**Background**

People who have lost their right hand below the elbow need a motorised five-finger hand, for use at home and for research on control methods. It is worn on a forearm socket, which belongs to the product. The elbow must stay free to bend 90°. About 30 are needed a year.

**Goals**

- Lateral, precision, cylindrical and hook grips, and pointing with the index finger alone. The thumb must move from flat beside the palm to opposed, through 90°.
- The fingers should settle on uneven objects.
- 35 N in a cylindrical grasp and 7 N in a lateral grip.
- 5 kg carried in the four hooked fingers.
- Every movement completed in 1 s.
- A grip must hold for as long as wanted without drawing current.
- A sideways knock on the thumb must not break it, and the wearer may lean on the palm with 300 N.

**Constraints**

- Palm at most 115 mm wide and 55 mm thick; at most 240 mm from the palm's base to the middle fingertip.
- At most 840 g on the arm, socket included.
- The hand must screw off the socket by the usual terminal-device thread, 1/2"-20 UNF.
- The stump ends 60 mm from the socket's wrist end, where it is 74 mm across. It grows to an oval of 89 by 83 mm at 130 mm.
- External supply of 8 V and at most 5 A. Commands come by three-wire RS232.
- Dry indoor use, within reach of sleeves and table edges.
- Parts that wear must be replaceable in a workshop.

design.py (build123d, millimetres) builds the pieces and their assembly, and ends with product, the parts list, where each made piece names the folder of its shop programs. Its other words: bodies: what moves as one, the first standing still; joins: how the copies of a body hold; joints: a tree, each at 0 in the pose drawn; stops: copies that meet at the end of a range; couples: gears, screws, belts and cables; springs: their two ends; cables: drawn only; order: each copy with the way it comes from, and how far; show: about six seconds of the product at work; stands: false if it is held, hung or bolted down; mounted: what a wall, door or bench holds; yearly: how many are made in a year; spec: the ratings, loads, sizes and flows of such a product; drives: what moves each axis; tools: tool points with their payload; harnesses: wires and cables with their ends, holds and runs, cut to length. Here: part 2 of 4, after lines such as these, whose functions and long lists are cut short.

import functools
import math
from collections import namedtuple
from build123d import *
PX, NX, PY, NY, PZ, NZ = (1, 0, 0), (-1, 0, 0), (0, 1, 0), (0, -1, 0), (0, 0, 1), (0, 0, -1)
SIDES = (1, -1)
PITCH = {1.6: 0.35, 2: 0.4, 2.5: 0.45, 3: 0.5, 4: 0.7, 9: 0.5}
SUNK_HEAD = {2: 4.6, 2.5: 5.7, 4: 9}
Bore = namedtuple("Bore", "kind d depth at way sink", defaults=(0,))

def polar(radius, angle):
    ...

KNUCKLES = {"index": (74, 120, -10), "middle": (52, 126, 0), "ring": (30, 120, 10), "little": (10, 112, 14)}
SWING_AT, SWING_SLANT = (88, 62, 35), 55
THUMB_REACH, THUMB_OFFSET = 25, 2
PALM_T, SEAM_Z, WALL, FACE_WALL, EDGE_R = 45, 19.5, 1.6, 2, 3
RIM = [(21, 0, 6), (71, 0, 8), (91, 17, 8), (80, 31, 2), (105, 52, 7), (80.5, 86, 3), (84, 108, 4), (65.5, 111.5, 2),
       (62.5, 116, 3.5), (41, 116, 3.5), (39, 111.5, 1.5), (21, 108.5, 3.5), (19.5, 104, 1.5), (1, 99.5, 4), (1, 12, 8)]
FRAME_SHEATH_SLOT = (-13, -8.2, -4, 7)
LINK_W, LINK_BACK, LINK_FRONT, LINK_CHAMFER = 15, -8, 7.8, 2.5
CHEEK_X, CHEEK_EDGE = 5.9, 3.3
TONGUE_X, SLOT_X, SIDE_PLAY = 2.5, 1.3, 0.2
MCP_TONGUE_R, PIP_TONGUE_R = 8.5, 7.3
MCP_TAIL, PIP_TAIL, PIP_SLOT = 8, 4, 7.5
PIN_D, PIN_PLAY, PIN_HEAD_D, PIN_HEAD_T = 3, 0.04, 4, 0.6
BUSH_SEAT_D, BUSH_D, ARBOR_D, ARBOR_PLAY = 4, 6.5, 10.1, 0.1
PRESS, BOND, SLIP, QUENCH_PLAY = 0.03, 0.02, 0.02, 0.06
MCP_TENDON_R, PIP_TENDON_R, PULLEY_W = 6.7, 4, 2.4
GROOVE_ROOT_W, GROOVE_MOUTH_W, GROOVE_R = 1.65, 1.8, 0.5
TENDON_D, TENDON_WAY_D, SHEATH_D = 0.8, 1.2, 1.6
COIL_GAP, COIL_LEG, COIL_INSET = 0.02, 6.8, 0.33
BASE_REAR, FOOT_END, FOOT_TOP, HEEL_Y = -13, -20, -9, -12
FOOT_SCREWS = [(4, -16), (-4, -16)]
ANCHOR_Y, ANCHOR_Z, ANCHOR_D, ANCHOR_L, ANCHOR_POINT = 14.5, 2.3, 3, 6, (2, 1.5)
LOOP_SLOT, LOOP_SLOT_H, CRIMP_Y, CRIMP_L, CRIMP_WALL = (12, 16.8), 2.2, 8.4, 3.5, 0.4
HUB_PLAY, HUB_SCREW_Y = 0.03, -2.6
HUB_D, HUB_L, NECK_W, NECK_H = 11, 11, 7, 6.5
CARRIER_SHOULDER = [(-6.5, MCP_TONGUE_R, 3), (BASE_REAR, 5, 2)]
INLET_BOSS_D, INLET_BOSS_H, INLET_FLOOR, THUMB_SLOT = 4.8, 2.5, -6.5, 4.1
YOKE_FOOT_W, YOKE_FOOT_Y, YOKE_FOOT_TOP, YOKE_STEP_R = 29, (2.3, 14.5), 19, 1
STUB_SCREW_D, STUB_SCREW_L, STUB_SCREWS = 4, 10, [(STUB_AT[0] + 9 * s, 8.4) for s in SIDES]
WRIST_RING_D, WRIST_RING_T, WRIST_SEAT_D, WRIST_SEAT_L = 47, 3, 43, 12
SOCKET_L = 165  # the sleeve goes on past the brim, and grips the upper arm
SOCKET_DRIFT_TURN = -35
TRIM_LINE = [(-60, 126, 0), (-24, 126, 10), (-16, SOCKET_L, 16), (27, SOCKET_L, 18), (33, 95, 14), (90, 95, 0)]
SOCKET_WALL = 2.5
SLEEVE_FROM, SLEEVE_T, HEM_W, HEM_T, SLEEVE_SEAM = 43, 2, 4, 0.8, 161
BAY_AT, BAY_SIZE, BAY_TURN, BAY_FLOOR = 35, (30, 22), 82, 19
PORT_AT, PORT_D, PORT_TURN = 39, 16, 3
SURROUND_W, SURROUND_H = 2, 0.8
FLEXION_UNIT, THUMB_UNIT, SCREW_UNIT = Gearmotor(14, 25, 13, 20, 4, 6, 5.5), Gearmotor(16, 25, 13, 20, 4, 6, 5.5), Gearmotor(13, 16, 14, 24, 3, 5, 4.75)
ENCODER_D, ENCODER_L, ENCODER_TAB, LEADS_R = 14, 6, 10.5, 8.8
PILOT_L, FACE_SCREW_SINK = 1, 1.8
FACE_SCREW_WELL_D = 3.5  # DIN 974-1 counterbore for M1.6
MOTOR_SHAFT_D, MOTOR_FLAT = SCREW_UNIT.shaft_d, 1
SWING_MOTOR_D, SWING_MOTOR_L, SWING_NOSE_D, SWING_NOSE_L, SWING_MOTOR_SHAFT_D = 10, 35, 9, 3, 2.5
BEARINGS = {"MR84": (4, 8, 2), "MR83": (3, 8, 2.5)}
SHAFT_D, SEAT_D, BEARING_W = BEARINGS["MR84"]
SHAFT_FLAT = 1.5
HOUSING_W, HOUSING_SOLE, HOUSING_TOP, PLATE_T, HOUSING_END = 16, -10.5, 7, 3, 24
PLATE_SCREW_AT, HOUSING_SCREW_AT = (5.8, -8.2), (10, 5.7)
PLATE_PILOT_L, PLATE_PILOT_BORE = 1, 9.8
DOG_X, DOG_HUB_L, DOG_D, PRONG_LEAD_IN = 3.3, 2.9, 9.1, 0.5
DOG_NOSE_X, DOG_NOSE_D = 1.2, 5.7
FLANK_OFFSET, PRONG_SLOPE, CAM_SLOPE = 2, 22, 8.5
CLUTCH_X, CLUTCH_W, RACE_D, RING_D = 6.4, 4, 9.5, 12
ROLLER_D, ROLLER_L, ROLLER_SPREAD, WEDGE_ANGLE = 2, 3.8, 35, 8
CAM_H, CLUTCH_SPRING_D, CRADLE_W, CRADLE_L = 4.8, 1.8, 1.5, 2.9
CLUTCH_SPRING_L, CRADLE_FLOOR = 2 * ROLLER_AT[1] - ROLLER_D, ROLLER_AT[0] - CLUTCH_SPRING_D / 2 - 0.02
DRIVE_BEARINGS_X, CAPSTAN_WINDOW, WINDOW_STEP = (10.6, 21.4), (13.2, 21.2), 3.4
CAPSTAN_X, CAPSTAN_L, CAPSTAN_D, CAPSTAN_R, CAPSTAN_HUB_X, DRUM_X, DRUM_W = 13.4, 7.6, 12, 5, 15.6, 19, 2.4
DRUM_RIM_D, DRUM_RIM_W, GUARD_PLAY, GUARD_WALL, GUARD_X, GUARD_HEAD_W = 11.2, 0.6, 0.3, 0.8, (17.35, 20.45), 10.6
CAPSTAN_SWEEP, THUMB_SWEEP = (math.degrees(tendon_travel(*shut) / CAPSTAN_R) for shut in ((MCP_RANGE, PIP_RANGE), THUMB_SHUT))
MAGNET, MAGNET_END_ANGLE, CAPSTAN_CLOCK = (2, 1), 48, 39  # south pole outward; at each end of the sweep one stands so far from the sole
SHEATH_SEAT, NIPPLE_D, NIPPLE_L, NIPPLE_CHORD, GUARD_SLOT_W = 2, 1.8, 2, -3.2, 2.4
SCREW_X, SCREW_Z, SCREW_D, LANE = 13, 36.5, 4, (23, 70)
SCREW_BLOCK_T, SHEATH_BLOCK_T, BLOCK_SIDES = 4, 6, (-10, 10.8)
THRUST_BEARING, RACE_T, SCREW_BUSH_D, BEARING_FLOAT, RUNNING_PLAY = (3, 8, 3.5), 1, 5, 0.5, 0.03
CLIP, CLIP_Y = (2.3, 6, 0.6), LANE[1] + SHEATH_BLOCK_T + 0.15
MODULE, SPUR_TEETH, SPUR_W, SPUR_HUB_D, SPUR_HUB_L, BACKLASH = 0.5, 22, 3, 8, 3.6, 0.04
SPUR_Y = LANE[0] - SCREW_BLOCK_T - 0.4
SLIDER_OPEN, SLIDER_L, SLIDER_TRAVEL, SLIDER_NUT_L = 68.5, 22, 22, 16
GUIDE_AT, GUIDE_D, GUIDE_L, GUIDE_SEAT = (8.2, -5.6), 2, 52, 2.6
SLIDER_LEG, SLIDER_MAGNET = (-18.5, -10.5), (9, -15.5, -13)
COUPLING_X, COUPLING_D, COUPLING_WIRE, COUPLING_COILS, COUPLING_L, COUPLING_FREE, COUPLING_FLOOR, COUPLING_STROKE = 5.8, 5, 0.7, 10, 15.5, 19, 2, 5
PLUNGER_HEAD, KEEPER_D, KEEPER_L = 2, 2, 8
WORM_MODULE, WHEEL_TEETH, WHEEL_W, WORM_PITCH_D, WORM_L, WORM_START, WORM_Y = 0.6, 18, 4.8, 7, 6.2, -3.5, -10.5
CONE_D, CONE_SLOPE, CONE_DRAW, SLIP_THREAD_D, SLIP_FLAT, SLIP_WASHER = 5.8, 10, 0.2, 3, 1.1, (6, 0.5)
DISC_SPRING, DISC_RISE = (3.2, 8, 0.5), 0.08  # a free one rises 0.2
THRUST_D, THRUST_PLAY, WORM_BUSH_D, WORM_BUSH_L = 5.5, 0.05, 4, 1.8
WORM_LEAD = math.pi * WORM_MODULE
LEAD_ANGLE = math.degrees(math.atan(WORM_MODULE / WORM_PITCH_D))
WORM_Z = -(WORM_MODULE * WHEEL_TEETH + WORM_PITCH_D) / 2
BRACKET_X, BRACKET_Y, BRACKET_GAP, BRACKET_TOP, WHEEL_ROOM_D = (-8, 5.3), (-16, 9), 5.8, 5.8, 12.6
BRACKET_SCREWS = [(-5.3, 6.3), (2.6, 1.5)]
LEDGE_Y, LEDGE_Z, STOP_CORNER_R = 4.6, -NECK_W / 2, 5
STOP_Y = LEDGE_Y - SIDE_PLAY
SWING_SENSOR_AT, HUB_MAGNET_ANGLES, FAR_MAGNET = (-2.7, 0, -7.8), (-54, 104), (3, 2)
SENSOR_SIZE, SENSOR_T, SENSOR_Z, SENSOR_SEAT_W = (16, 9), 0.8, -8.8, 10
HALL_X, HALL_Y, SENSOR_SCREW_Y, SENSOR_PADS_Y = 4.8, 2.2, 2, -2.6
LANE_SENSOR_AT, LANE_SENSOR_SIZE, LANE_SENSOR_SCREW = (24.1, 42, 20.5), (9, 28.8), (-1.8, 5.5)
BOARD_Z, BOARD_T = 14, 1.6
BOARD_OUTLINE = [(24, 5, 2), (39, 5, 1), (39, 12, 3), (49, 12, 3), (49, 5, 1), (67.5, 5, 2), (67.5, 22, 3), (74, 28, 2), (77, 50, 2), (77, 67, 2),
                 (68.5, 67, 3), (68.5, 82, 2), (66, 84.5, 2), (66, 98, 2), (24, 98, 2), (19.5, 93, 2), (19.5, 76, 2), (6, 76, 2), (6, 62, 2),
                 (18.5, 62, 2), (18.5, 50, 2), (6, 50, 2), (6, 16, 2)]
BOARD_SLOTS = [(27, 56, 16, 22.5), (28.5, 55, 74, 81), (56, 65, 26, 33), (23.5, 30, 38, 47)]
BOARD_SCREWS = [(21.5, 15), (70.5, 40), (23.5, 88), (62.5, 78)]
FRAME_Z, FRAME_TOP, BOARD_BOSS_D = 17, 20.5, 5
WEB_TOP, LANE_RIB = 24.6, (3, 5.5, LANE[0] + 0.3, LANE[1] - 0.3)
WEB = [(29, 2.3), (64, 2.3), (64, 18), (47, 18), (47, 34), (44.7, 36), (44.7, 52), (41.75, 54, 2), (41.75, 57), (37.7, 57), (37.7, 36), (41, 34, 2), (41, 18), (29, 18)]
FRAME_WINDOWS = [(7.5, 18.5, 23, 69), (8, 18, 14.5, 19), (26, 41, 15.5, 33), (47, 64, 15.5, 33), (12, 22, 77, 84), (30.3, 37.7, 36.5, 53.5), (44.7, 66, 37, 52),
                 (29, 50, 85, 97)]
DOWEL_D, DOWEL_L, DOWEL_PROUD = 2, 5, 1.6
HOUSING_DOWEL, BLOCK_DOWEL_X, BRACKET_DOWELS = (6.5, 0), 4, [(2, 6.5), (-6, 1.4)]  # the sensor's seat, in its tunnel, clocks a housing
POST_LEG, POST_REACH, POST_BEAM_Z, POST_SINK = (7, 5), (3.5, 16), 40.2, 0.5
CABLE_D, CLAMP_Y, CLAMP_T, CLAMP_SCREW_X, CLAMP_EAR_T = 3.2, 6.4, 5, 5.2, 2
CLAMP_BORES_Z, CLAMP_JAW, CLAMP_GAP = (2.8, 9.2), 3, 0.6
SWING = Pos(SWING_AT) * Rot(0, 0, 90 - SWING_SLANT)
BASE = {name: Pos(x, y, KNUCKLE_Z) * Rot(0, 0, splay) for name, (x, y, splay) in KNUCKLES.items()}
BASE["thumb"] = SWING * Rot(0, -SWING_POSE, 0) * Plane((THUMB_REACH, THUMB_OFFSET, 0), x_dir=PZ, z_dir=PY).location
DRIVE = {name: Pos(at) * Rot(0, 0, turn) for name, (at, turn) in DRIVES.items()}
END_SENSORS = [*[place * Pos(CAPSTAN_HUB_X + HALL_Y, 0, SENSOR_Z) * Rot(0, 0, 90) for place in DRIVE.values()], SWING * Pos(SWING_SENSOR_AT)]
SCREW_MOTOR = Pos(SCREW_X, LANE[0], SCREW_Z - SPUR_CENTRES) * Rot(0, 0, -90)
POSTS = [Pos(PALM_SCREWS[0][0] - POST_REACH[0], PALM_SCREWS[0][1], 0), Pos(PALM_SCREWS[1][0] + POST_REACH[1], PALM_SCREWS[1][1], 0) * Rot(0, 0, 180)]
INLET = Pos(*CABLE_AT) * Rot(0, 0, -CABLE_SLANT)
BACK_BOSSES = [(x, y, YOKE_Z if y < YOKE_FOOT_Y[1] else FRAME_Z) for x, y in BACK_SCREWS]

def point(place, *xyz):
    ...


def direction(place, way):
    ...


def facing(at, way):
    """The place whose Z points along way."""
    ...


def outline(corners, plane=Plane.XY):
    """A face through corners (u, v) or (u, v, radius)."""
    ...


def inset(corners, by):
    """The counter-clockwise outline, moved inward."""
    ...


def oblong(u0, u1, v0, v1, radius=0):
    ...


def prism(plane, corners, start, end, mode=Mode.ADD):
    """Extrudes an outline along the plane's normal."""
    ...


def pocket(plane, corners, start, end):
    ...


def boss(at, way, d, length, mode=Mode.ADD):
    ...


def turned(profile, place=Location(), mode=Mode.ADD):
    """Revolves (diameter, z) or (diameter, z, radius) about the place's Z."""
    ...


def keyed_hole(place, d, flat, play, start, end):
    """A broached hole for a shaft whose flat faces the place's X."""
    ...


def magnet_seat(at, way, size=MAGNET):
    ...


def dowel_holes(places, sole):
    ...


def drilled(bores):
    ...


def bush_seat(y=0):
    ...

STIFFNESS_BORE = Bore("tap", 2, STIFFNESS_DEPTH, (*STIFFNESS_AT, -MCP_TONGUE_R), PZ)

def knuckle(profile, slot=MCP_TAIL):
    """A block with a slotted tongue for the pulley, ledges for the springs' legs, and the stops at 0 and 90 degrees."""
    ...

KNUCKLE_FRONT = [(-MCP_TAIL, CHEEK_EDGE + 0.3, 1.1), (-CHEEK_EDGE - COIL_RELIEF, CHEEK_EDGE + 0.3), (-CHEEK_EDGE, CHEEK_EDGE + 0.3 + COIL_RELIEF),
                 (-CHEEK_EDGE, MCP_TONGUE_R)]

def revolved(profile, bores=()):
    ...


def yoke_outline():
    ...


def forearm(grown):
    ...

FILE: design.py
def make_socket():
    bay, port = Plane(Rot(0, 0, BAY_TURN) * Plane.YZ.location), Plane(Rot(0, 0, PORT_TURN) * Plane.YZ.location)
    opening = oblong(-BAY_SIZE[0] / 2, BAY_SIZE[0] / 2, BAY_AT - BAY_SIZE[1] / 2, BAY_AT + BAY_SIZE[1] / 2, 2.5)
    mouth = lambda d: Solid.make_cylinder(d / 2, 50, port.shift_origin((0, 0, PORT_AT)))
    with BuildPart() as surrounds:
        prism(bay, inset(opening, -SURROUND_W), BAY_FLOOR - SURROUND_W, 50)
        add(mouth(PORT_D + 2 * SURROUND_W) - forearm(-1))
        add(forearm(SURROUND_H), mode=Mode.INTERSECT)
    with BuildPart() as socket:
        add(forearm(0))
        add(forearm(-SOCKET_WALL), mode=Mode.SUBTRACT)
        side = Plane(Rot(0, 0, SOCKET_DRIFT_TURN) * Plane.XZ.location)
        pocket(side, [*TRIM_LINE, *[(front, 2 * SOCKET_L) for front, *_ in (TRIM_LINE[-1], TRIM_LINE[0])]], -60, 60)
        brim = socket.faces().filter_by(GeomType.BSPLINE, reverse=True).filter_by(lambda face: face.center().Z > SLEEVE_FROM)
        fillet([edge for edge in brim.edges() if edge in socket.faces().filter_by(GeomType.BSPLINE).edges()], 0.8)
        turned([(WRIST_SEAT_D + 1.2, 0), (49, 0), (52.5, WRIST_SEAT_L), (WRIST_SEAT_D + 0.2, WRIST_SEAT_L), (WRIST_SEAT_D + 0.2, 0.5)])
        add(surrounds.part)
        pocket(bay, opening, BAY_FLOOR, 50)
        add(mouth(PORT_D), mode=Mode.SUBTRACT)
    return socket.part


def make_sleeve():
    with BuildPart() as sleeve:
        for z in (SLEEVE_FROM, SLEEVE_SEAM):
            boss((0, 0, z), PZ, SOCKET_L, HEM_W)
        add(forearm(SLEEVE_T + HEM_T), mode=Mode.INTERSECT)
        add(forearm(SLEEVE_T))
        add(forearm(0), mode=Mode.SUBTRACT)
        split(bisect_by=Plane.XY.offset(SLEEVE_FROM))
    return sleeve.part


# Joint pieces
def pulley_profile(tendon_r):
    """Each of the tendon's two passes lies in a round corner of the groove, which flares out a little towards the pulley's rims."""
    floor, mouth = GROOVE_ROOT_W / 2, GROOVE_MOUTH_W / 2
    root, rim, half = 2 * tendon_r - TENDON_D, 2 * (tendon_r + TENDON_D), PULLEY_W / 2
    return [(PIN_D, -half), (rim, -half), (rim, -mouth), (root, -floor, GROOVE_R), (root, floor, GROOVE_R), (rim, mouth), (rim, half), (PIN_D, half)]


BUSH_PROFILE = [(PIN_D, SLOT_X), (BUSH_SEAT_D - 0.3, SLOT_X), (BUSH_SEAT_D - BOND, SLOT_X + 0.3), (BUSH_SEAT_D - BOND, TONGUE_X), (BUSH_D, TONGUE_X),
                (BUSH_D, CHEEK_X - 0.4), (BUSH_D - 0.6, CHEEK_X - 0.1), (PIN_D, CHEEK_X - 0.1)]
ARBOR_L = CHEEK_X - TONGUE_X - 2 * ARBOR_PLAY
PIN_PROFILE = [(0, 0), (PIN_HEAD_D, 0), (PIN_HEAD_D, PIN_HEAD_T), (PIN_D - PIN_PLAY, PIN_HEAD_T), (PIN_D - PIN_PLAY, LINK_W - 0.3), (PIN_D - 0.3, LINK_W), (0, LINK_W)]
JOINT_PIN_BORES = [Bore("tap", 2, 4.6, (0, 0, LINK_W), NZ)]
ADJUSTER_HEAD, ADJUSTER_L, ADJUSTER_SET, LOCK_NUT_T = 2.5, 10.5, 0.8, 1.5
ADJUSTER_OUT = ADJUSTER_HEAD + 1 + ADJUSTER_SET + LOCK_NUT_T
ADJUSTER_PROFILE = [(0, 0), (3.4, 0), (4, 0.3), (4, ADJUSTER_HEAD), (2.3, ADJUSTER_HEAD), (2.3, ADJUSTER_HEAD + 1), (3, ADJUSTER_HEAD + 1),
                    (3, ADJUSTER_L - 0.35), (2.3, ADJUSTER_L), (0, ADJUSTER_L)]
ADJUSTER_BORES = [Bore("flat", SHEATH_D + 0.1, SHEATH_SEAT, (0, 0, 0), PZ), Bore("drill", 1.1, ADJUSTER_L + 0.2, (0, 0, ADJUSTER_L), NZ)]


def make_knuckle_pulley():
    return revolved(pulley_profile(MCP_TENDON_R))


def make_finger_pulley():
    return revolved(pulley_profile(PIP_TENDON_R))


def make_joint_bush():
    return revolved(BUSH_PROFILE)


def make_spring_arbor():
    """It turns on a knuckle's bush, and keeps the spring's coil centred."""
    return make_tube(BUSH_D + ARBOR_PLAY, ARBOR_D, ARBOR_L)


def make_joint_pin():
    return revolved(PIN_PROFILE, JOINT_PIN_BORES)


def make_sheath_adjuster():
    """It takes up the tendon's slack."""
    return revolved(ADJUSTER_PROFILE, ADJUSTER_BORES)


def coil_advance(size, bent):
    return (size.wire + COIL_GAP) * (size.turns + bent / 360)


def make_return_spring(size, bent, left=False):
    """A torsion spring on the bush; bending the joint winds it tighter. A knuckle has one of each hand, so that both fixed legs lie against the tongue."""
    with BuildPart() as spring:
        coil = Plane((0, 0, 0), x_dir=NZ, z_dir=PX) * Edge.make_helix(size.wire + COIL_GAP, coil_advance(size, bent), size.radius)
        with BuildLine() as wire:
            Line(coil @ 0 - (coil % 0) * COIL_LEG, coil @ 0)
            add(coil)
            Line(coil @ 1, coil @ 1 + (coil % 1) * COIL_LEG)
        with BuildSketch(Plane(coil @ 0 - (coil % 0) * COIL_LEG, z_dir=coil % 0)):
            Circle(size.wire / 2)
        sweep(path=wire.wire())
        if left:
            mirror(about=Plane.YZ, mode=Mode.REPLACE)
    return spring.part


HUB_TOP = HUB_L / 2 - THUMB_OFFSET
HUB_MAGNETS = [magnet_seat((x * HUB_D / 2, y * HUB_D / 2 - THUMB_REACH, HALL_Y - THUMB_OFFSET), (-x, -y, 0), size)
               for (y, x), size in zip((polar(1, angle) for angle in HUB_MAGNET_ANGLES), (MAGNET, FAR_MAGNET))]
HUB_ENDS = (-BRACKET_GAP - THUMB_OFFSET, BRACKET_GAP - THUMB_OFFSET)
THUMB_INLET = (0, -MCP_TENDON_R, -MCP_TONGUE_R - INLET_BOSS_H)
CARRIER_BORES = [bush_seat(), Bore("tap", 3, 6.5, THUMB_INLET, PZ), STIFFNESS_BORE,
                 Bore("tap", 2.5, 5.7, (HUB_D / 2, -THUMB_REACH, HUB_SCREW_Y - THUMB_OFFSET), NX),
                 Bore("drill", 2 * SHAFT_FLAT, 2 * BRACKET_GAP + 0.5, (0, -THUMB_REACH, HUB_ENDS[1]), NZ), *HUB_MAGNETS]


def make_thumb_carrier():
    beyond_flats = [(LEDGE_Z, HUB_D / 2), (LEDGE_Z, LEDGE_Z, STOP_CORNER_R), (HUB_D / 2, LEDGE_Z), (HUB_D / 2, -HUB_D), (-HUB_D, -HUB_D), (-HUB_D, HUB_D / 2)]
    with BuildPart() as carrier:
        knuckle([(BASE_REAR, -MCP_TONGUE_R, 1), (-MCP_TAIL, -MCP_TONGUE_R), *KNUCKLE_FRONT, *CARRIER_SHOULDER], THUMB_SLOT)
        prism(Plane.XY, oblong(-NECK_W / 2, NECK_W / 2, -THUMB_REACH, BASE_REAR), HUB_TOP - NECK_H, HUB_TOP)
        boss((0, -THUMB_REACH, HUB_TOP), NZ, HUB_D, HUB_L)
        boss((0, -THUMB_REACH, BRACKET_GAP - THUMB_OFFSET - HUB_PLAY), NZ, 5.2, 2 * (BRACKET_GAP - HUB_PLAY))
        fillet([e for e in carrier.edges().filter_by(Axis.Z) if abs(abs(e.center().X) - NECK_W / 2) < 1e-3], 1.6)
        for s in SIDES:
            pocket(Plane(Pos(0, -THUMB_REACH, -THUMB_OFFSET)), beyond_flats, s * STOP_Y, s * BRACKET_GAP)
        boss(THUMB_INLET, PZ, INLET_BOSS_D, INLET_BOSS_H)
        pocket(Plane.XY, oblong(-1.53, 1.53, -MCP_TAIL - 0.5, 1.5 - THUMB_SLOT, 1.52), INLET_FLOOR, 10)
        drilled(CARRIER_BORES)
        keyed_hole(Pos(0, -THUMB_REACH, 0), SHAFT_D, SHAFT_FLAT, SLIP, *HUB_ENDS)
    return carrier.part


# Capstan drive
HOUSING_SECTION = [(-HOUSING_W / 2, HOUSING_SOLE), (HOUSING_W / 2, HOUSING_SOLE), (HOUSING_W / 2, HOUSING_TOP, 0.5), (-HOUSING_W / 2, HOUSING_TOP, 0.5)]
TUNNEL = (CAPSTAN_HUB_X + HALL_Y - SENSOR_SIZE[1] / 2 - 0.1, CAPSTAN_HUB_X + HALL_Y + SENSOR_SIZE[1] / 2 + 0.1)
TUNNEL_TOP = SENSOR_Z + 2.6
HOUSING_BORES = [Bore("drill", SEAT_D - 1, HOUSING_END - PLATE_T + 0.3, (PLATE_T, 0, 0), PX),
                 Bore("seat", RING_D, CLUTCH_X + CLUTCH_W - PLATE_T, (PLATE_T, 0, 0), PX, RING_D + 0.6),
                 Bore("seat", SEAT_D + BOND, DRIVE_BEARINGS_X[1] + BEARING_W - CLUTCH_X - CLUTCH_W, (CLUTCH_X + CLUTCH_W, 0, 0), PX),
                 *[Bore("tap", 2, 3.6, (PLATE_T, s * PLATE_SCREW_AT[0], PLATE_SCREW_AT[1]), PX) for s in SIDES],
                 *[Bore("tap", 2, 5.2, (HOUSING_SCREW_AT[0], s * HOUSING_SCREW_AT[1], HOUSING_SOLE), PZ) for s in SIDES], *dowel_holes([HOUSING_DOWEL], HOUSING_SOLE),
                 Bore("flat", SHEATH_D + 0.1, SHEATH_SEAT, (DRUM_X, -HOUSING_W / 2, CAPSTAN_R), PY), Bore("drill", TENDON_WAY_D, 3.5, (DRUM_X, -HOUSING_W / 2, CAPSTAN_R), PY)]


def motor_bores(unit, place, thickness, rim=0):
    """The pilot bore and two counterbored face screws of a gearhead."""
    back = direction(place, NX)
    return [Bore("ream", unit.pilot_d, thickness + 0.5, point(place, thickness, 0, 0), back),
            *[Bore(kind, d, depth + rim, point(place, thickness + rim, s * unit.screw_r, 0), back)
              for kind, d, depth in (("flat", FACE_SCREW_WELL_D, FACE_SCREW_SINK), ("drill", 1.8, thickness + 0.3)) for s in SIDES]]


PLATE_BORES = [*motor_bores(FLEXION_UNIT, Location(), PLATE_T, PLATE_PILOT_L),
               *[Bore("drill", 2.2, PLATE_T + 0.3, (PLATE_T, s * PLATE_SCREW_AT[0], PLATE_SCREW_AT[1]), NX) for s in SIDES]]
# Seats for the magnets of the open end, of a finger's shut end and of the thumb's
CAPSTAN_MAGNETS = [magnet_seat((*polar(CAPSTAN_D / 2, angle), CAPSTAN_HUB_X), (*polar(-1, angle), 0))
                   for angle in (270 - CAPSTAN_CLOCK - CAPSTAN_SWEEP / 2 + sweep + s * MAGNET_END_ANGLE for sweep, s in ((0, -1), (CAPSTAN_SWEEP, 1), (THUMB_SWEEP, 1)))]
CAPSTAN_BORES = [Bore("tap", 2.5, 5.6, (0, -CAPSTAN_D / 2, CAPSTAN_HUB_X), PY), *CAPSTAN_MAGNETS,
                 *[Bore(kind, d, depth, (-CAPSTAN_R, NIPPLE_CHORD, DRUM_X), PX)
                   for kind, d, depth in (("flat", NIPPLE_D + 0.1, CAPSTAN_R), ("drill", TENDON_D + 0.2, 2 * CAPSTAN_R - 1))]]
DRUM_SIDES = (DRUM_X - DRUM_W / 2, DRUM_X + DRUM_W / 2)
CAPSTAN_PROFILE = [(0, CAPSTAN_X), (CAPSTAN_D - 0.8, CAPSTAN_X), (CAPSTAN_D, CAPSTAN_X + 0.4), (CAPSTAN_D, DRUM_SIDES[0] - DRUM_RIM_W),
                   (DRUM_RIM_D, DRUM_SIDES[0] - DRUM_RIM_W), (DRUM_RIM_D, DRUM_SIDES[0]), *[(2 * CAPSTAN_R - TENDON_D, x, GROOVE_R) for x in DRUM_SIDES],
                   (DRUM_RIM_D, DRUM_SIDES[1]), (DRUM_RIM_D, CAPSTAN_X + CAPSTAN_L - 0.3), (DRUM_RIM_D - 0.6, CAPSTAN_X + CAPSTAN_L), (0, CAPSTAN_X + CAPSTAN_L)]
RING_PROFILE = [(RACE_D, CLUTCH_X), (RING_D + PRESS, CLUTCH_X), (RING_D + PRESS, CLUTCH_X + CLUTCH_W - 0.4), (RING_D - 0.4, CLUTCH_X + CLUTCH_W),
                (RACE_D, CLUTCH_X + CLUTCH_W)]
DOG_END = CLUTCH_X + CLUTCH_W - 0.3
DOG_PROFILE = [(0, DOG_NOSE_X), (DOG_NOSE_D, DOG_NOSE_X), (DOG_NOSE_D, DOG_X), (DOG_D, DOG_X), (DOG_D, DOG_END - 0.3), (DOG_D - 0.6, DOG_END), (0, DOG_END)]
DOG_BORES = [Bore("drill", 2 * SHAFT_FLAT, DOG_X + DOG_HUB_L - DOG_NOSE_X + 0.3, (0, 0, DOG_X + DOG_HUB_L), NZ)]
CAM_PROFILE = [(0, CLUTCH_X), (7.5, CLUTCH_X), (7.5, CLUTCH_X + CLUTCH_W - 0.1), (5, CLUTCH_X + CLUTCH_W - 0.1), (5, DRIVE_BEARINGS_X[0]),
               (SHAFT_D, DRIVE_BEARINGS_X[0]), (SHAFT_D, HOUSING_END - 0.3), (SHAFT_D - 0.6, HOUSING_END), (0, HOUSING_END)]
CAM_RAMP = (RACE_D - ROLLER_D) / 2 * math.cos(math.radians(WEDGE_ANGLE)) - ROLLER_D / 2


def make_drive_housing():
    with BuildPart() as housing:
        prism(Plane.YZ, HOUSING_SECTION, PLATE_T, HOUSING_END)
        pocket(Plane.XY, oblong(*TUNNEL, -HOUSING_W, HOUSING_W), HOUSING_SOLE, TUNNEL_TOP)
        pocket(Plane.XY, oblong(*CAPSTAN_WINDOW, -6.8, 6.8, 1.55), HOUSING_SOLE, WINDOW_STEP)
        pocket(Plane.XY, oblong(*CAPSTAN_WINDOW, -5.5, 5.5, 1.3), WINDOW_STEP, HOUSING_TOP)
        drilled(HOUSING_BORES)
    return housing.part


def make_motor_plate():
    with BuildPart() as plate:
        prism(Plane.YZ, HOUSING_SECTION, 0, PLATE_T)
        boss((PLATE_T, 0, 0), PX, RING_D - 2 * SLIP, PLATE_PILOT_L)
        boss((PLATE_T, 0, 0), PX, PLATE_PILOT_BORE, PLATE_PILOT_L, Mode.SUBTRACT)
        drilled(PLATE_BORES)
    return plate.part


def make_clutch_ring():
    return revolved(RING_PROFILE)


def flank(slope, x, back=0):
    """The place at x on the flank of a prong or of the cam, or so far behind it."""
    c, s = polar(1, slope)
    return x, (FLANK_OFFSET + back + abs(x) * s) / c


def between_prongs(back=0):
    half = [flank(PRONG_SLOPE, x, back) for x in (DOG_D / 2, 0, -DOG_D / 2)]
    return [*half, *[(-x, -y) for x, y in half]]


def make_clutch_dog():
    """Its two prongs push the locking rollers free, then drive the cam."""
    with BuildPart() as dog:
        turned(DOG_PROFILE)
        pocket(Plane.XY, between_prongs(), DOG_X + DOG_HUB_L, DOG_END)
        loft([outline(between_prongs(back), Plane.XY.offset(DOG_END - PRONG_LEAD_IN + back)) for back in (0, PRONG_LEAD_IN)], ruled=True, mode=Mode.SUBTRACT)
        with BuildSketch(Plane.XY.offset(DOG_NOSE_X)):
            Circle((FLEXION_UNIT.shaft_d + QUENCH_PLAY) / 2)
            Rectangle(DOG_D, 2 * SHAFT_FLAT + QUENCH_PLAY, mode=Mode.INTERSECT)
        extrude(amount=DOG_X + DOG_HUB_L - DOG_NOSE_X, mode=Mode.SUBTRACT)
    return dog.part


def make_clutch_cam(stock=0):
    """The capstan's shaft; four ramps wedge the rollers against the fixed ring when the tendon pulls, and a cradle on each side seats their spring."""
    ramp, end = polar(1, ROLLER_SPREAD - WEDGE_ANGLE), polar(1, CAM_SLOPE)
    corner = ((CAM_RAMP + stock) * end[0] - FLANK_OFFSET * ramp[1]) / Vector(ramp).dot(Vector(end))
    quarter = [(CAM_H / 2, (CAM_RAMP + stock - ramp[0] * CAM_H / 2) / ramp[1], 0), (*flank(CAM_SLOPE, corner), 0)]
    half = [*quarter, (*flank(CAM_SLOPE, 0), 2.5), *[(-x, y, radius) for x, y, radius in quarter[::-1]]]
    with BuildPart() as cam:
        prism(Plane.XY, [*half, *[(-x, -y, radius) for x, y, radius in half]], CLUTCH_X, HOUSING_END)
        turned(CAM_PROFILE, mode=Mode.INTERSECT)
        pocket(Plane.XY, oblong(-3, 3, -3, -SHAFT_FLAT), CAPSTAN_WINDOW[0], HOUSING_END)
        for s in SIDES:
            with BuildSketch(Plane(facing((s * CRADLE_FLOOR, 0, CLUTCH_X + CLUTCH_W / 2), (s, 0, 0)))):
                SlotOverall(CRADLE_L, CRADLE_W)
            extrude(amount=1, mode=Mode.SUBTRACT)
    return cam.part


def make_capstan():
    """The tendon passes through the drum, and pulls its nipple against a shoulder."""
    with BuildPart() as capstan:
        turned(CAPSTAN_PROFILE)
        keyed_hole(Rot(0, 0, -90), SHAFT_D, SHAFT_FLAT, SLIP, *CAPSTAN_WINDOW)
        drilled(CAPSTAN_BORES)
    return capstan.part


def make_drum_guard():
    """It rides on the drum's rims, so that a slack tendon can neither leave the groove nor cross itself; its head is keyed in the housing's window.

    To renew a tendon, the drum is run 127 degrees past its open end: the nipple then comes up through the slot, and the new rope is fed in the same way.
    """
    bore = DRUM_RIM_D + GUARD_PLAY
    with BuildPart() as guard:
        with BuildSketch(Plane.YZ.offset(GUARD_X[0])):
            Circle(bore / 2 + GUARD_WALL)
            Rectangle(GUARD_HEAD_W, HOUSING_TOP, align=(Align.CENTER, Align.MIN))
            Circle(bore / 2, mode=Mode.SUBTRACT)
            with Locations((NIPPLE_CHORD, 0)):
                Rectangle(GUARD_SLOT_W, HOUSING_TOP, align=(Align.CENTER, Align.MIN), mode=Mode.SUBTRACT)
        extrude(amount=GUARD_X[1] - GUARD_X[0])
        boss((DRUM_X, 0, CAPSTAN_R), NY, TENDON_WAY_D + 0.1, GUARD_HEAD_W, Mode.SUBTRACT)
    return guard.part


# Lead screw drive
BLOCK_SECTION = [(SCREW_X + BLOCK_SIDES[0], FRAME_TOP), (SCREW_X + BLOCK_SIDES[1], FRAME_TOP), (SCREW_X + BLOCK_SIDES[1], SCREW_Z + 5.5, 3),
                 (SCREW_X + BLOCK_SIDES[0], SCREW_Z + 5.5, 3)]
BLOCK_SCREWS, BLOCK_DOWELS = ([(SCREW_X + x, y) for y in (LANE[0] - SCREW_BLOCK_T / 2, LANE[1] + SHEATH_BLOCK_T / 2) for x in across]
                              for across in ((-7.9, 8.5), (-BLOCK_DOWEL_X, BLOCK_DOWEL_X)))


def block_bores(y, way, thickness, hole, seat_l, screws, dowels):
    return [Bore(*hole, thickness + 0.5, (SCREW_X, y, SCREW_Z), way), Bore("seat", SEAT_D + SLIP, seat_l, (SCREW_X, y, SCREW_Z), way, SEAT_D + 0.4),
            Bore("ream", GUIDE_D, GUIDE_SEAT, (SCREW_X + GUIDE_AT[0], y, SCREW_Z + GUIDE_AT[1]), way),
            *[Bore("tap", 2, 5.2, (*at, FRAME_TOP), PZ) for at in screws], *dowel_holes(dowels, FRAME_TOP)]


SCREW_BLOCK_BORES = [*block_bores(LANE[0], NY, SCREW_BLOCK_T, ("drill", 6), BEARINGS["MR83"][2] + BEARING_FLOAT, BLOCK_SCREWS[:2], BLOCK_DOWELS[:2]),
                     *motor_bores(SCREW_UNIT, SCREW_MOTOR, SCREW_BLOCK_T)]
SHEATH_BLOCK_BORES = [*block_bores(LANE[1], PY, SHEATH_BLOCK_T, ("ream", SCREW_BUSH_D), THRUST_BEARING[2], BLOCK_SCREWS[2:], BLOCK_DOWELS[2:]),
                      *[Bore(kind, d, depth, (SCREW_X + s * COUPLING_X, LANE[1] + SHEATH_BLOCK_T, SCREW_Z), NY)
                        for kind, d, depth in (("flat", SHEATH_D + 0.1, SHEATH_SEAT), ("drill", TENDON_WAY_D, SHEATH_BLOCK_T + 0.3)) for s in SIDES]]
KEEPER_Y = -COUPLING_FLOOR - COUPLING_L - PLUNGER_HEAD - KEEPER_D / 2

SLIDER_BORES = [Bore("tap", SCREW_D, SLIDER_NUT_L + 1.5, (0, 0, 0), NY), Bore("drill", SCREW_D + 0.5, SLIDER_L - SLIDER_NUT_L, (0, -SLIDER_L, 0), PY),
                Bore("ream", GUIDE_D + 0.05, 10.5, (GUIDE_AT[0], SLIDER_LEG[1], GUIDE_AT[1]), NY),
                *[Bore("flat", COUPLING_D + 0.3, SLIDER_L - COUPLING_FLOOR, (s * COUPLING_X, -SLIDER_L, 0), PY) for s in SIDES],
                *[Bore("drill", TENDON_WAY_D, COUPLING_FLOOR + 0.3, (s * COUPLING_X, 0, 0), NY) for s in SIDES],
                *[Bore("drill", KEEPER_D, KEEPER_L + 0.3, (s * COUPLING_X, KEEPER_Y, 4.4), NZ) for s in SIDES],
                magnet_seat(SLIDER_MAGNET, PZ)]
SCREW_TAIL = SPUR_Y - SPUR_W - SPUR_HUB_L
JOURNAL_D, CLIP_GROOVE, SCREW_END = THRUST_BEARING[0] - RUNNING_PLAY, (CLIP_Y, CLIP_Y + CLIP[2] + 0.05), CLIP_Y + 1.8
LEAD_SCREW_PROFILE = [(0, SCREW_TAIL), (2.4, SCREW_TAIL), (3, SCREW_TAIL + 0.3), (3, LANE[0]), (3.5, LANE[0]), (SCREW_D, LANE[0] + 0.25),
                      (SCREW_D, LANE[1] - 2.2), (3, LANE[1] - 2.2), (3, LANE[1] - 1), (4.4, LANE[1] - 1), (4.4, LANE[1]), (JOURNAL_D, LANE[1]),
                      (JOURNAL_D, CLIP_GROOVE[0]), *[(CLIP[0], y) for y in CLIP_GROOVE], (JOURNAL_D, CLIP_GROOVE[1]), (JOURNAL_D, SCREW_END - 0.3), (2.4, SCREW_END), (0, SCREW_END)]
PLUNGER_END = PLUNGER_HEAD + COUPLING_L - COUPLING_STROKE
PLUNGER_PROFILE = [(1.8, 0), (COUPLING_D + 0.2, 0), (COUPLING_D + 0.2, PLUNGER_HEAD), (3, PLUNGER_HEAD), (3, PLUNGER_END - 0.3), (2.4, PLUNGER_END), (1.8, PLUNGER_END)]


def make_screw_block():
    with BuildPart() as block:
        prism(Plane.XZ, BLOCK_SECTION, -LANE[0], SCREW_BLOCK_T - LANE[0])
        drilled(SCREW_BLOCK_BORES)
    return block.part


def make_sheath_block():
    with BuildPart() as block:
        prism(Plane.XZ, BLOCK_SECTION, -LANE[1] - SHEATH_BLOCK_T, -LANE[1])
        drilled(SHEATH_BLOCK_BORES)
    return block.part


def make_slider():
    """The lead screw's nut, with a spring chamber for each tendon and a leg that runs on the guide rod."""
    side, foot = BLOCK_SIDES[1], SLIDER_MAGNET[2]
    with BuildPart() as slider:
        prism(Plane.XZ, [(-9.4, -3.6, 1), (side, -3.6), (side, 4.4, 1), (-9.4, 4.4, 1)], 0, SLIDER_L)
        prism(Plane.XZ, [(3.5, -3.6), (7.3, -8.1), (7.3, foot), (side, foot), (side, -3.6)], -SLIDER_LEG[1], -SLIDER_LEG[0])
        drilled(SLIDER_BORES)
    return slider.part


def make_lead_screw():
    with BuildPart() as screw:
        turned(LEAD_SCREW_PROFILE)
        pocket(Plane.XY, oblong(MOTOR_FLAT, 3, -3, 3), SCREW_TAIL, SCREW_TAIL + SPUR_HUB_L)
    return screw.part


def make_plunger():
    """The tendon's end is doubled back and soldered into it."""
    return revolved(PLUNGER_PROFILE)


def tube_profile(bore, d, length):
    return [(bore, 0), (d, 0), (d, length), (bore, length)]


def make_tube(bore, d, length):
    return revolved(tube_profile(bore, d, length))


def bush_profile(bore, d, length):
    return [(bore, 0), (d, 0), (d, length - 0.3), (d - 0.4, length), (bore, length)]


SCREW_BUSH_PROFILE = bush_profile(THRUST_BEARING[0], SCREW_BUSH_D - BOND, SHEATH_BLOCK_T - THRUST_BEARING[2])


def make_screw_bush():
    return revolved(SCREW_BUSH_PROFILE)


def make_coupling_spring():
    return make_tube(COUPLING_D - 2 * COUPLING_WIRE, COUPLING_D, COUPLING_L)


def gear_face(teeth, normal, helix=0):
    """Involute teeth of 20 degrees and that normal module, the first on X."""
    module = normal / math.cos(math.radians(helix))
    pitch_r, pressure = module * teeth / 2, math.radians(20)
    base_r, root_r, tip_r = pitch_r * math.cos(pressure), pitch_r - 1.25 * normal, pitch_r + normal
    involute = lambda a: math.tan(a) - a
    half = lambda r: math.degrees((math.pi * module / 2 - BACKLASH) / (2 * pitch_r) + involute(pressure) - involute(math.acos(base_r / r)))
    radii, edges = [base_r, pitch_r, tip_r], []
    for k in range(teeth):
        at, step = 360 * k / teeth, 360 / teeth
        rise, fall = [polar(r, at - half(r)) for r in radii], [polar(r, at + half(r)) for r in radii[::-1]]
        gap = [polar(root_r, at + half(base_r)), polar(root_r, at + step - half(base_r))]
        edges += [Edge.make_three_point_arc(*rise), Edge.make_line(rise[-1], fall[0]), Edge.make_three_point_arc(*fall), Edge.make_line(fall[-1], gap[0]),
                  Edge.make_line(*gap), Edge.make_line(gap[1], polar(base_r, at + step - half(base_r)))]
    return Face(Wire(edges))


SPUR_BORES = [Bore("tap", 2, 3.4, (SPUR_HUB_D / 2, 0, SPUR_W + SPUR_HUB_L / 2), NX)]
SPUR_PROFILE = [(MOTOR_SHAFT_D, 0), (MODULE * (SPUR_TEETH + 2), 0), (MODULE * (SPUR_TEETH + 2), SPUR_W), (SPUR_HUB_D, SPUR_W),
                (SPUR_HUB_D, SPUR_W + SPUR_HUB_L - 0.3), (SPUR_HUB_D - 0.6, SPUR_W + SPUR_HUB_L), (MOTOR_SHAFT_D, SPUR_W + SPUR_HUB_L)]


def make_spur_gear():
    with BuildPart() as gear:
        extrude(gear_face(SPUR_TEETH, MODULE), amount=SPUR_W, dir=PZ)
        turned([(0, SPUR_W), *SPUR_PROFILE[3:6], (0, SPUR_W + SPUR_HUB_L)])
        boss((0, 0, 0), PZ, MOTOR_SHAFT_D, SPUR_W + SPUR_HUB_L, Mode.SUBTRACT)
        drilled(SPUR_BORES)
    return gear.part


# Thumb swing
BRACKET_SOLE = FRAME_TOP - SWING_AT[2]
WHEEL_FACE, WHEEL_ROOM_Y = WORM_Y + WHEEL_W / 2, -BRACKET_GAP - BEARING_W
BRACKET_BORES = [Bore("flat", SEAT_D - 1.5, BRACKET_Y[1] - WHEEL_ROOM_Y + 0.7, (0, WHEEL_ROOM_Y, 0), PY),
                 Bore("seat", SEAT_D + BOND, -2 * WHEEL_ROOM_Y, (0, WHEEL_ROOM_Y, 0), PY),
                 Bore("flat", SWING_NOSE_D - PITCH[SWING_NOSE_D], BRACKET_X[1] - BRACKET_X[0] - WORM_BUSH_L, (BRACKET_X[0], WORM_Y, WORM_Z), PX),
                 Bore("tap", SWING_NOSE_D, SWING_NOSE_L + 0.8, (BRACKET_X[0], WORM_Y, WORM_Z), PX),
                 Bore("ream", WORM_BUSH_D, BRACKET_X[1] - BRACKET_X[0] + 0.5, (BRACKET_X[0], WORM_Y, WORM_Z), PX),
                 *[Bore("tap", 2, 5.2, (x, y, BRACKET_SOLE), PZ) for x, y in BRACKET_SCREWS], *dowel_holes(BRACKET_DOWELS, BRACKET_SOLE),
                 Bore("tap", 1.6, 4, Vector(SWING_SENSOR_AT) + (0, SENSOR_SCREW_Y, 0), NZ)]
SHAFT_END = BRACKET_GAP + BEARING_W + 0.3
WHEEL_BACK = WHEEL_FACE - WHEEL_W
SLIP_WASHER_AT = 2 * DISC_SPRING[2] + DISC_RISE
SHAFT_TAIL = WHEEL_BACK - round(SLIP_WASHER_AT + SLIP_WASHER[1] + LOCK_NUT_T + 0.3, 1)


def cone(y):
    """Diameter and place on the wheel's seat."""
    return CONE_D - 2 * (WHEEL_ROOM_Y - y) * math.tan(math.radians(CONE_SLOPE)), y


CONE_ENDS = (WHEEL_BACK + CONE_DRAW, WHEEL_ROOM_Y - THRUST_PLAY)
SLIP_RELIEF = (2.3, CONE_ENDS[0] - 1)
SWING_SHAFT_PROFILE = [(0, SHAFT_TAIL), (SLIP_RELIEF[0], SHAFT_TAIL), (SLIP_THREAD_D, SHAFT_TAIL + 0.35), (SLIP_THREAD_D, SLIP_RELIEF[1]), SLIP_RELIEF,
                       (SLIP_RELIEF[0], CONE_ENDS[0]), *map(cone, CONE_ENDS), (SHAFT_D - RUNNING_PLAY, CONE_ENDS[1]),
                       (SHAFT_D - RUNNING_PLAY, SHAFT_END - 0.3), (SHAFT_D - 0.6, SHAFT_END), (0, SHAFT_END)]
SWING_BUSH_PROFILE = bush_profile(SHAFT_D, SEAT_D, BEARING_W)
WORM_D, WORM_ROOT_D = WORM_PITCH_D + 2 * WORM_MODULE, WORM_PITCH_D - 2.5 * WORM_MODULE
WORM_CHAMFER = 1  # takes off the thread's feather edges
WORM_PROFILE = [(0, 0), (WORM_ROOT_D - 0.2, 0), (WORM_D, WORM_CHAMFER), (WORM_D, WORM_L - WORM_CHAMFER), (WORM_ROOT_D - 0.2, WORM_L), (0, WORM_L)]
THRUST_BORE = SWING_MOTOR_SHAFT_D + 0.1
THRUST_WASHER_T = WORM_START - THRUST_PLAY - BRACKET_X[0] - SWING_NOSE_L
THRUST_FLANGE_T = BRACKET_X[1] - WORM_BUSH_L - WORM_START - WORM_L - THRUST_PLAY
WORM_BUSH_PROFILE = [(THRUST_BORE, -THRUST_FLANGE_T), (THRUST_D, -THRUST_FLANGE_T), (THRUST_D, 0), (WORM_BUSH_D - BOND, 0), (WORM_BUSH_D - BOND, WORM_BUSH_L - 0.3),
                     (WORM_BUSH_D - 0.4, WORM_BUSH_L), (THRUST_BORE, WORM_BUSH_L)]


def lead_slot(place, low, high):
    """The way for an end sensor's wires."""
    pocket(Plane(place), oblong(-4, 4, SENSOR_PADS_Y - 1.6, SENSOR_PADS_Y + 1.6, 1.55), low, high)


def make_swing_bracket():
    (inner, outer), (rear, front) = BRACKET_X, BRACKET_Y
    with BuildPart() as bracket:
        prism(Plane.XY, [(inner, rear), (outer, rear, 3), (outer, front, 1), (inner, front, 1)], BRACKET_SOLE, BRACKET_TOP)
        pocket(Plane.XY, oblong(-10, 10, -BRACKET_GAP, BRACKET_GAP), LEDGE_Z, 10)
        pocket(Plane.XY, oblong(-10, 10, -LEDGE_Y, LEDGE_Y), SWING_SENSOR_AT[2], LEDGE_Z)
        pocket(Plane.XZ, [(0, -4.5), (10, -4.5), (10, 10), (-WHEEL_ROOM_D / 2, 10), (-WHEEL_ROOM_D / 2, 0)], -WHEEL_ROOM_Y, 20)
        boss((0, WHEEL_ROOM_Y, 0), NY, WHEEL_ROOM_D, 10, Mode.SUBTRACT)
        lead_slot(Pos(SWING_SENSOR_AT), -10, 0)
        drilled(BRACKET_BORES)
    return bracket.part


def make_swing_shaft():
    """One flat keys the thumb's carrier, and one the washer that keeps a slipping wheel from turning the nut."""
    with BuildPart() as shaft:
        turned(SWING_SHAFT_PROFILE)
        for flat, *ends in ((SLIP_FLAT, SHAFT_TAIL, SLIP_RELIEF[1]), (SHAFT_FLAT, -BRACKET_GAP - 0.2, SHAFT_END)):
            pocket(Plane.XY, oblong(flat, 3, -3, 3), *ends)
    return shaft.part


def make_swing_bush():
    return revolved(SWING_BUSH_PROFILE)


def make_slip_washer():
    with BuildPart() as washer:
        boss((0, 0, 0), PZ, *SLIP_WASHER)
        keyed_hole(Location(), SLIP_THREAD_D, SLIP_FLAT, 0.15, 0, SLIP_WASHER[1])
    return washer.part


def make_worm_wheel():
    # It is hobbed straight through at the worm's lead angle, without a throat, and beds in on the hardened worm
    twist = math.degrees(WHEEL_W * math.sin(math.radians(LEAD_ANGLE)) / (WORM_MODULE * WHEEL_TEETH / 2))
    start = (0, 0, WHEEL_BACK)
    with BuildPart() as wheel:
        add(Solid.extrude_linear_with_rotation(Pos(start) * Rot(0, 0, -twist / 2) * gear_face(WHEEL_TEETH, WORM_MODULE, LEAD_ANGLE), start, (0, 0, WHEEL_W), twist))
        turned([(0, WHEEL_BACK), cone(WHEEL_BACK), cone(WHEEL_FACE), (0, WHEEL_FACE)], mode=Mode.SUBTRACT)
    return wheel.part


def worm_gap(d):
    """The width of the worm's groove at a diameter."""
    return WORM_LEAD / 2 + BACKLASH + (d - WORM_PITCH_D) * math.tan(math.radians(20))


def make_worm():
    """It is not bonded: it slides on its shaft's flat, so that only the thrust washer and the bush locate it."""
    over = WORM_D + 0.4
    section = outline([(d / 2, s * worm_gap(d) / 2) for d, s in ((WORM_ROOT_D, -1), (over, -1), (over, 1), (WORM_ROOT_D, 1))], Plane.XZ)
    groove = Solid.sweep(section, Wire([Edge.make_helix(WORM_LEAD, WORM_LEAD, WORM_PITCH_D / 2)]), is_frenet=True)
    with BuildPart() as worm:
        turned(WORM_PROFILE, Rot(0, 0, 90))
        for k in range(-3, 3):
            add(Pos(0, 0, k * WORM_LEAD - WORM_START) * groove, mode=Mode.SUBTRACT)
        keyed_hole(Location(), SWING_MOTOR_SHAFT_D, MOTOR_FLAT, QUENCH_PLAY, 0, WORM_L)
    return worm.part


def make_worm_bush():
    """With the thrust washer it keeps the worm's thrust out of the gearhead."""
    return revolved(WORM_BUSH_PROFILE)


def make_thrust_washer():
    """Where the worm comes out tight, this washer is lapped until it has its end play."""
    return make_tube(THRUST_BORE, THRUST_D, THRUST_WASHER_T)


# Frame
def plan(place, x, y):
    at = point(place, x, y, 0)
    return at.X, at.Y


def sunk(size, places, depth=FRAME_TOP - FRAME_Z):
    return [Bore("drill", size + 0.3, depth + 0.3, (x, y, FRAME_Z), PZ, SUNK_HEAD[size]) for x, y in places]


FOOT_PLACES = [*[plan(BASE[name], x, y) for name in KNUCKLES for x, y in FOOT_SCREWS], *[plan(place, -POST_LEG[0] / 2, 0) for place in POSTS]]
HOUSING_PLACES = {name: [plan(place, HOUSING_SCREW_AT[0], s * HOUSING_SCREW_AT[1]) for s in SIDES] for name, place in DRIVE.items()}
UNIT_PLACES = [*HOUSING_PLACES["thumb"], *HOUSING_PLACES["index"], *BLOCK_SCREWS, *[plan(SWING, x, y) for x, y in BRACKET_SCREWS]]
LANE_SENSOR_SCREWS = [Pos(LANE_SENSOR_AT) * Pos(LANE_SENSOR_SCREW[0], s * LANE_SENSOR_SCREW[1]) for s in SIDES]
DOWELS = [*[point(place, *HOUSING_DOWEL, HOUSING_SOLE) for place in DRIVE.values()], *[Vector(x, y, FRAME_TOP) for x, y in BLOCK_DOWELS],
          *[point(SWING, x, y, BRACKET_SOLE) for x, y in BRACKET_DOWELS]]
FRAME_BORES = [*sunk(2.5, FOOT_PLACES), *sunk(2, UNIT_PLACES, 5), *sunk(2, HOUSING_PLACES["middle"], 8),
               *[Bore("ream", DOWEL_D, round(at.Z - FRAME_Z + 0.5, 1), at, NZ) for at in DOWELS],
               *[Bore("tap", 2, FRAME_TOP - z + 0.9, (x, y, z), PZ) for x, y, z in [*BACK_BOSSES[:-1], (*plan(INLET, CLAMP_SCREW_X, CLAMP_Y), FRAME_Z)]],
               *[Bore("tap", 2, 4.2, (x, y, BOARD_Z), PZ) for x, y in BOARD_SCREWS],
               *[Bore("tap", 1.6, 4.3, point(place, 0, SENSOR_SCREW_Y, 0), NZ) for place in END_SENSORS[:3]],
               *[Bore("tap", 1.6, 4.3, place.position, NZ) for place in LANE_SENSOR_SCREWS],
               *[Bore("tap", STUB_SCREW_D, WEB_TOP - YOKE_FOOT_TOP + 1.5, (x, y, YOKE_FOOT_TOP), PZ) for x, y in STUB_SCREWS]]


def frame_outline():
    knuckles = [(*plan(BASE[name], s * (LINK_W / 2 - 0.3), HEEL_Y), 0.5) for name in KNUCKLES for s in SIDES]
    steps = [(61.5, 109.4, 2.1), (42.5, 109.4, 2.1), (23, 102.3, 2.1)]
    edge = [*knuckles[:2], steps[0], *knuckles[2:4], steps[1], *knuckles[4:6], steps[2], *knuckles[6:]]
    return [(22, YOKE_FOOT_Y[0], 3), (WEB[1][0], YOKE_FOOT_Y[0]), *inset(RIM, WALL + 0.6)[1:6], (80.5, 103, 1), *edge, (3, 97, 1), (3, 13.5, 5)]


def make_frame():
    with BuildPart() as frame:
        prism(Plane.XY, frame_outline(), FRAME_Z, FRAME_TOP)
        for rib in (WEB, oblong(*LANE_RIB)):
            prism(Plane.XY, rib, FRAME_TOP, WEB_TOP)
        pocket(Plane.XY, inset(yoke_outline()[2:-2], -0.1), FRAME_Z, YOKE_FOOT_TOP)
        for place in DRIVE.values():
            floor = FRAME_Z + 1 - place.position.Z
            prism(Plane(place), oblong(0, HOUSING_END, -HOUSING_W / 2 - 0.25, HOUSING_W / 2 + 0.25), floor, HOUSING_SOLE)
            prism(Plane(place), oblong(TUNNEL[0] + 0.05, TUNNEL[1] - 0.05, -SENSOR_SEAT_W / 2, SENSOR_SEAT_W / 2), floor, SENSOR_Z)
        for at in BOARD_SCREWS:
            boss((*at, BOARD_Z), PZ, BOARD_BOSS_D, FRAME_Z - BOARD_Z)
        for window in FRAME_WINDOWS:
            pocket(Plane.XY, oblong(*window, 2.1), FRAME_Z, WEB_TOP)
        for place in [*END_SENSORS, Pos(LANE_SENSOR_AT) * Rot(0, 0, 90)]:
            lead_slot(place, -12, 0)
        pocket(Plane(SWING), oblong(*FRAME_SHEATH_SLOT, 2.1), FRAME_Z - SWING_AT[2], BRACKET_SOLE)
        for place in POSTS:
            pocket(Plane(place), oblong(-POST_LEG[0] - 2, 2, -POST_LEG[1] / 2 - 0.05, POST_LEG[1] / 2 + 0.05, 2.1), FRAME_TOP - POST_SINK, WEB_TOP)
        drilled(FRAME_BORES)
    return frame.part


POST_BORES = [Bore("tap", 2.5, 6, (-POST_LEG[0] / 2, 0, FRAME_TOP - POST_SINK), PZ), *[Bore("tap", 2, 3.7, (x, 0, PALM_T - FACE_WALL), NZ) for x in POST_REACH]]


def make_shell_post():
    """It reaches over a sheath or a motor to a screw of the palm shell."""
    sole, top, end = FRAME_TOP - POST_SINK, PALM_T - FACE_WALL, POST_REACH[1] + 2.5
    with BuildPart() as post:
        side = [(-POST_LEG[0], sole), (0, sole), (0, POST_BEAM_Z, 2.1), (end, POST_BEAM_Z), (end, top), (-POST_LEG[0], top, 3)]
        prism(Plane.XZ, side, -POST_LEG[1] / 2, POST_LEG[1] / 2)
        drilled(POST_BORES)
    return post.part


CLAMP_H = sum(CLAMP_BORES_Z)
CLAMP_FACE = CLAMP_GAP / 2 + CLAMP_JAW
GROOVES = [Bore("drill", CABLE_D, CLAMP_T + 0.3, (0, CLAMP_T / 2, z), NY) for z in CLAMP_BORES_Z]
CLAMP_BORES = [*GROOVES, Bore("drill", 2.2, CLAMP_JAW, (CLAMP_JAW, 0, CLAMP_H / 2), NX), Bore("drill", 2.2, CLAMP_EAR_T + 0.3, (CLAMP_SCREW_X, 0, CLAMP_EAR_T), NZ)]
CAP_BORES = [*GROOVES, Bore("tap", 2, CLAMP_JAW + 0.8, (-CLAMP_FACE, 0, CLAMP_H / 2), PX)]


def make_cable_clamp():
    """Its screw draws the cap across the gap, onto both cables."""
    near, end = CLAMP_GAP / 2, CLAMP_SCREW_X + 2.5
    side = [(near, 0), (end, 0), (end, CLAMP_EAR_T), (CLAMP_JAW, CLAMP_EAR_T), (CLAMP_JAW, CLAMP_H), (near, CLAMP_H)]
    with BuildPart() as clamp:
        prism(Plane.XZ, side, -CLAMP_T / 2, CLAMP_T / 2)
        drilled(CLAMP_BORES)
    return clamp.part


def make_clamp_cap():
    with BuildPart() as cap:
        prism(Plane.XZ, [(-CLAMP_FACE, 0.2, 1), (-CLAMP_GAP / 2, 0.2), (-CLAMP_GAP / 2, CLAMP_H), (-CLAMP_FACE, CLAMP_H, 1)], -CLAMP_T / 2, CLAMP_T / 2)
        drilled(CAP_BORES)
    return cap.part


# Boards
def board(corners, thickness, holes, hole_d, slots=()):
    with BuildPart() as plate:
        prism(Plane.XY, corners, 0, thickness)
        for slot in slots:
            pocket(Plane.XY, slot, 0, thickness)
        with Locations(*holes):
            Hole(hole_d / 2)
    return plate.part


def make_controller():
    """Its parts face the back of the hand."""
    flipped = lambda corners: [(-x, *rest) for x, *rest in corners]
    return board(flipped(BOARD_OUTLINE), BOARD_T, flipped(BOARD_SCREWS), 2.2, [flipped(oblong(*slot, 2)) for slot in BOARD_SLOTS])


def make_end_sensor():
    w, h = SENSOR_SIZE
    return board(oblong(-w / 2, w / 2, -h / 2, h / 2, 1), SENSOR_T, [(0, SENSOR_SCREW_Y)], 1.8)


def make_lane_sensor():
    w, h = LANE_SENSOR_SIZE
    return board(oblong(-w / 2, w / 2, -h / 2, h / 2, 1), SENSOR_T, [(LANE_SENSOR_SCREW[0], s * LANE_SENSOR_SCREW[1]) for s in SIDES], 1.8)


# Bought parts
ALONG_X = facing((0, 0, 0), PX)


def make_gearmotor(unit):
    with BuildPart() as motor:
        boss((0, 0, 0), PX, unit.pilot_d - SLIP, PILOT_L)
        boss((0, 0, 0), NX, unit.gearhead_d, unit.gearhead_l)
        boss((-unit.gearhead_l, 0, 0), NX, unit.motor_d, unit.motor_l)
        boss((PILOT_L, 0, 0), NX, unit.shaft_d + 0.06, PILOT_L + 6, Mode.SUBTRACT)
        for s in SIDES:
            boss((0, s * unit.screw_r, 0), NX, 1.6, 3.5, Mode.SUBTRACT)
    return motor.part


def make_motor_shaft(length, d=MOTOR_SHAFT_D, flat_l=4, flats=(MOTOR_FLAT,)):
    with BuildPart() as shaft:
        boss((-6, 0, 0), PX, d, length + 6)
        for flat in flats:
            pocket(Plane.YZ, oblong(-2, 2, flat, 2 * flat), length - flat_l, length)
    return shaft.part


def make_clutch_shaft(unit):
    length = DOG_X + DOG_HUB_L
    return make_motor_shaft(length, unit.shaft_d, length - DOG_NOSE_X, (SHAFT_FLAT, -SHAFT_FLAT))


def make_encoder():
    with BuildPart() as encoder:
        turned([(0, 0), (ENCODER_D, 0), (ENCODER_D, -ENCODER_L, 0.6), (6, -ENCODER_L), (6, 0.3 - ENCODER_L), (0, 0.3 - ENCODER_L)], ALONG_X)
        prism(Plane.YZ, oblong(-3.7, 3.7, -ENCODER_TAB, 0), 1.5 - ENCODER_L, 0)
    return encoder.part


def make_swing_motor():
    with BuildPart() as motor:
        boss((0, 0, 0), PX, SWING_NOSE_D, SWING_NOSE_L)
        boss((0, 0, 0), NX, SWING_MOTOR_D, 14)
        boss((0, 0, 0), NX, SWING_MOTOR_D - 0.2, SWING_MOTOR_L)
        boss((-SWING_MOTOR_L, 0, 0), PX, SWING_MOTOR_D, 4)
        boss((SWING_NOSE_L, 0, 0), NX, SWING_MOTOR_SHAFT_D + 0.06, SWING_NOSE_L + 6, Mode.SUBTRACT)
    return motor.part


def make_rod(d, length):
    return revolved([(0, 0), (d - 0.3, 0), (d, 0.15), (d, length - 0.15), (d - 0.3, length), (0, length)])


def make_spring_pin(d, length):
    with BuildPart() as pin:
        add(make_rod(d, length))
        boss((0, 0, 0), PZ, 0.6 * d, length, Mode.SUBTRACT)
        pocket(Plane.XY, oblong(0, d, -0.1, 0.1), 0, length)
    return pin.part


def make_bearing(name):
    """Inner and outer ring."""
    bore, d, width = BEARINGS[name]
    race = bore + 0.3 * (d - bore)
    return make_tube(bore, race, width), make_tube(race + 0.1, d, width)


def make_thrust_bearing():
    """The shaft's washer with the balls in their cage, and the housing's washer."""
    bore, d, height = THRUST_BEARING
    return make_tube(bore, d - 0.2, height - RACE_T), make_tube(bore + 0.2, d, RACE_T)


def make_e_clip():
    groove_d, d, thickness = CLIP
    with BuildPart() as clip:
        add(make_tube(groove_d, d, thickness))
        pocket(Plane.XY, [(0, -0.42 * groove_d), (d, -0.42 * groove_d), (d, 0.42 * groove_d), (0, 0.42 * groove_d)], 0, thickness)
    return clip.part


def make_disc_spring():
    bore, d, thickness = DISC_SPRING
    return revolved([(d, 0), (d, thickness), (bore, thickness + DISC_RISE), (bore, DISC_RISE)])


def make_tendon_crimp():
    with BuildPart() as sleeve:
        with BuildSketch(Plane.XZ.offset(-CRIMP_Y)):
            SlotOverall(2 * (TENDON_D + CRIMP_WALL), TENDON_D + 2 * CRIMP_WALL)
            SlotOverall(2 * TENDON_D, TENDON_D, mode=Mode.SUBTRACT)
        extrude(amount=CRIMP_L, dir=PY)
    return sleeve.part


def make_anchor_screw():
    d, length = ANCHOR_POINT
    with BuildPart() as screw:
        add(make_screw("ISO4026", ANCHOR_D, ANCHOR_L - length))
        boss((0, 0, length - ANCHOR_L), NZ, d, length)
    return screw.part
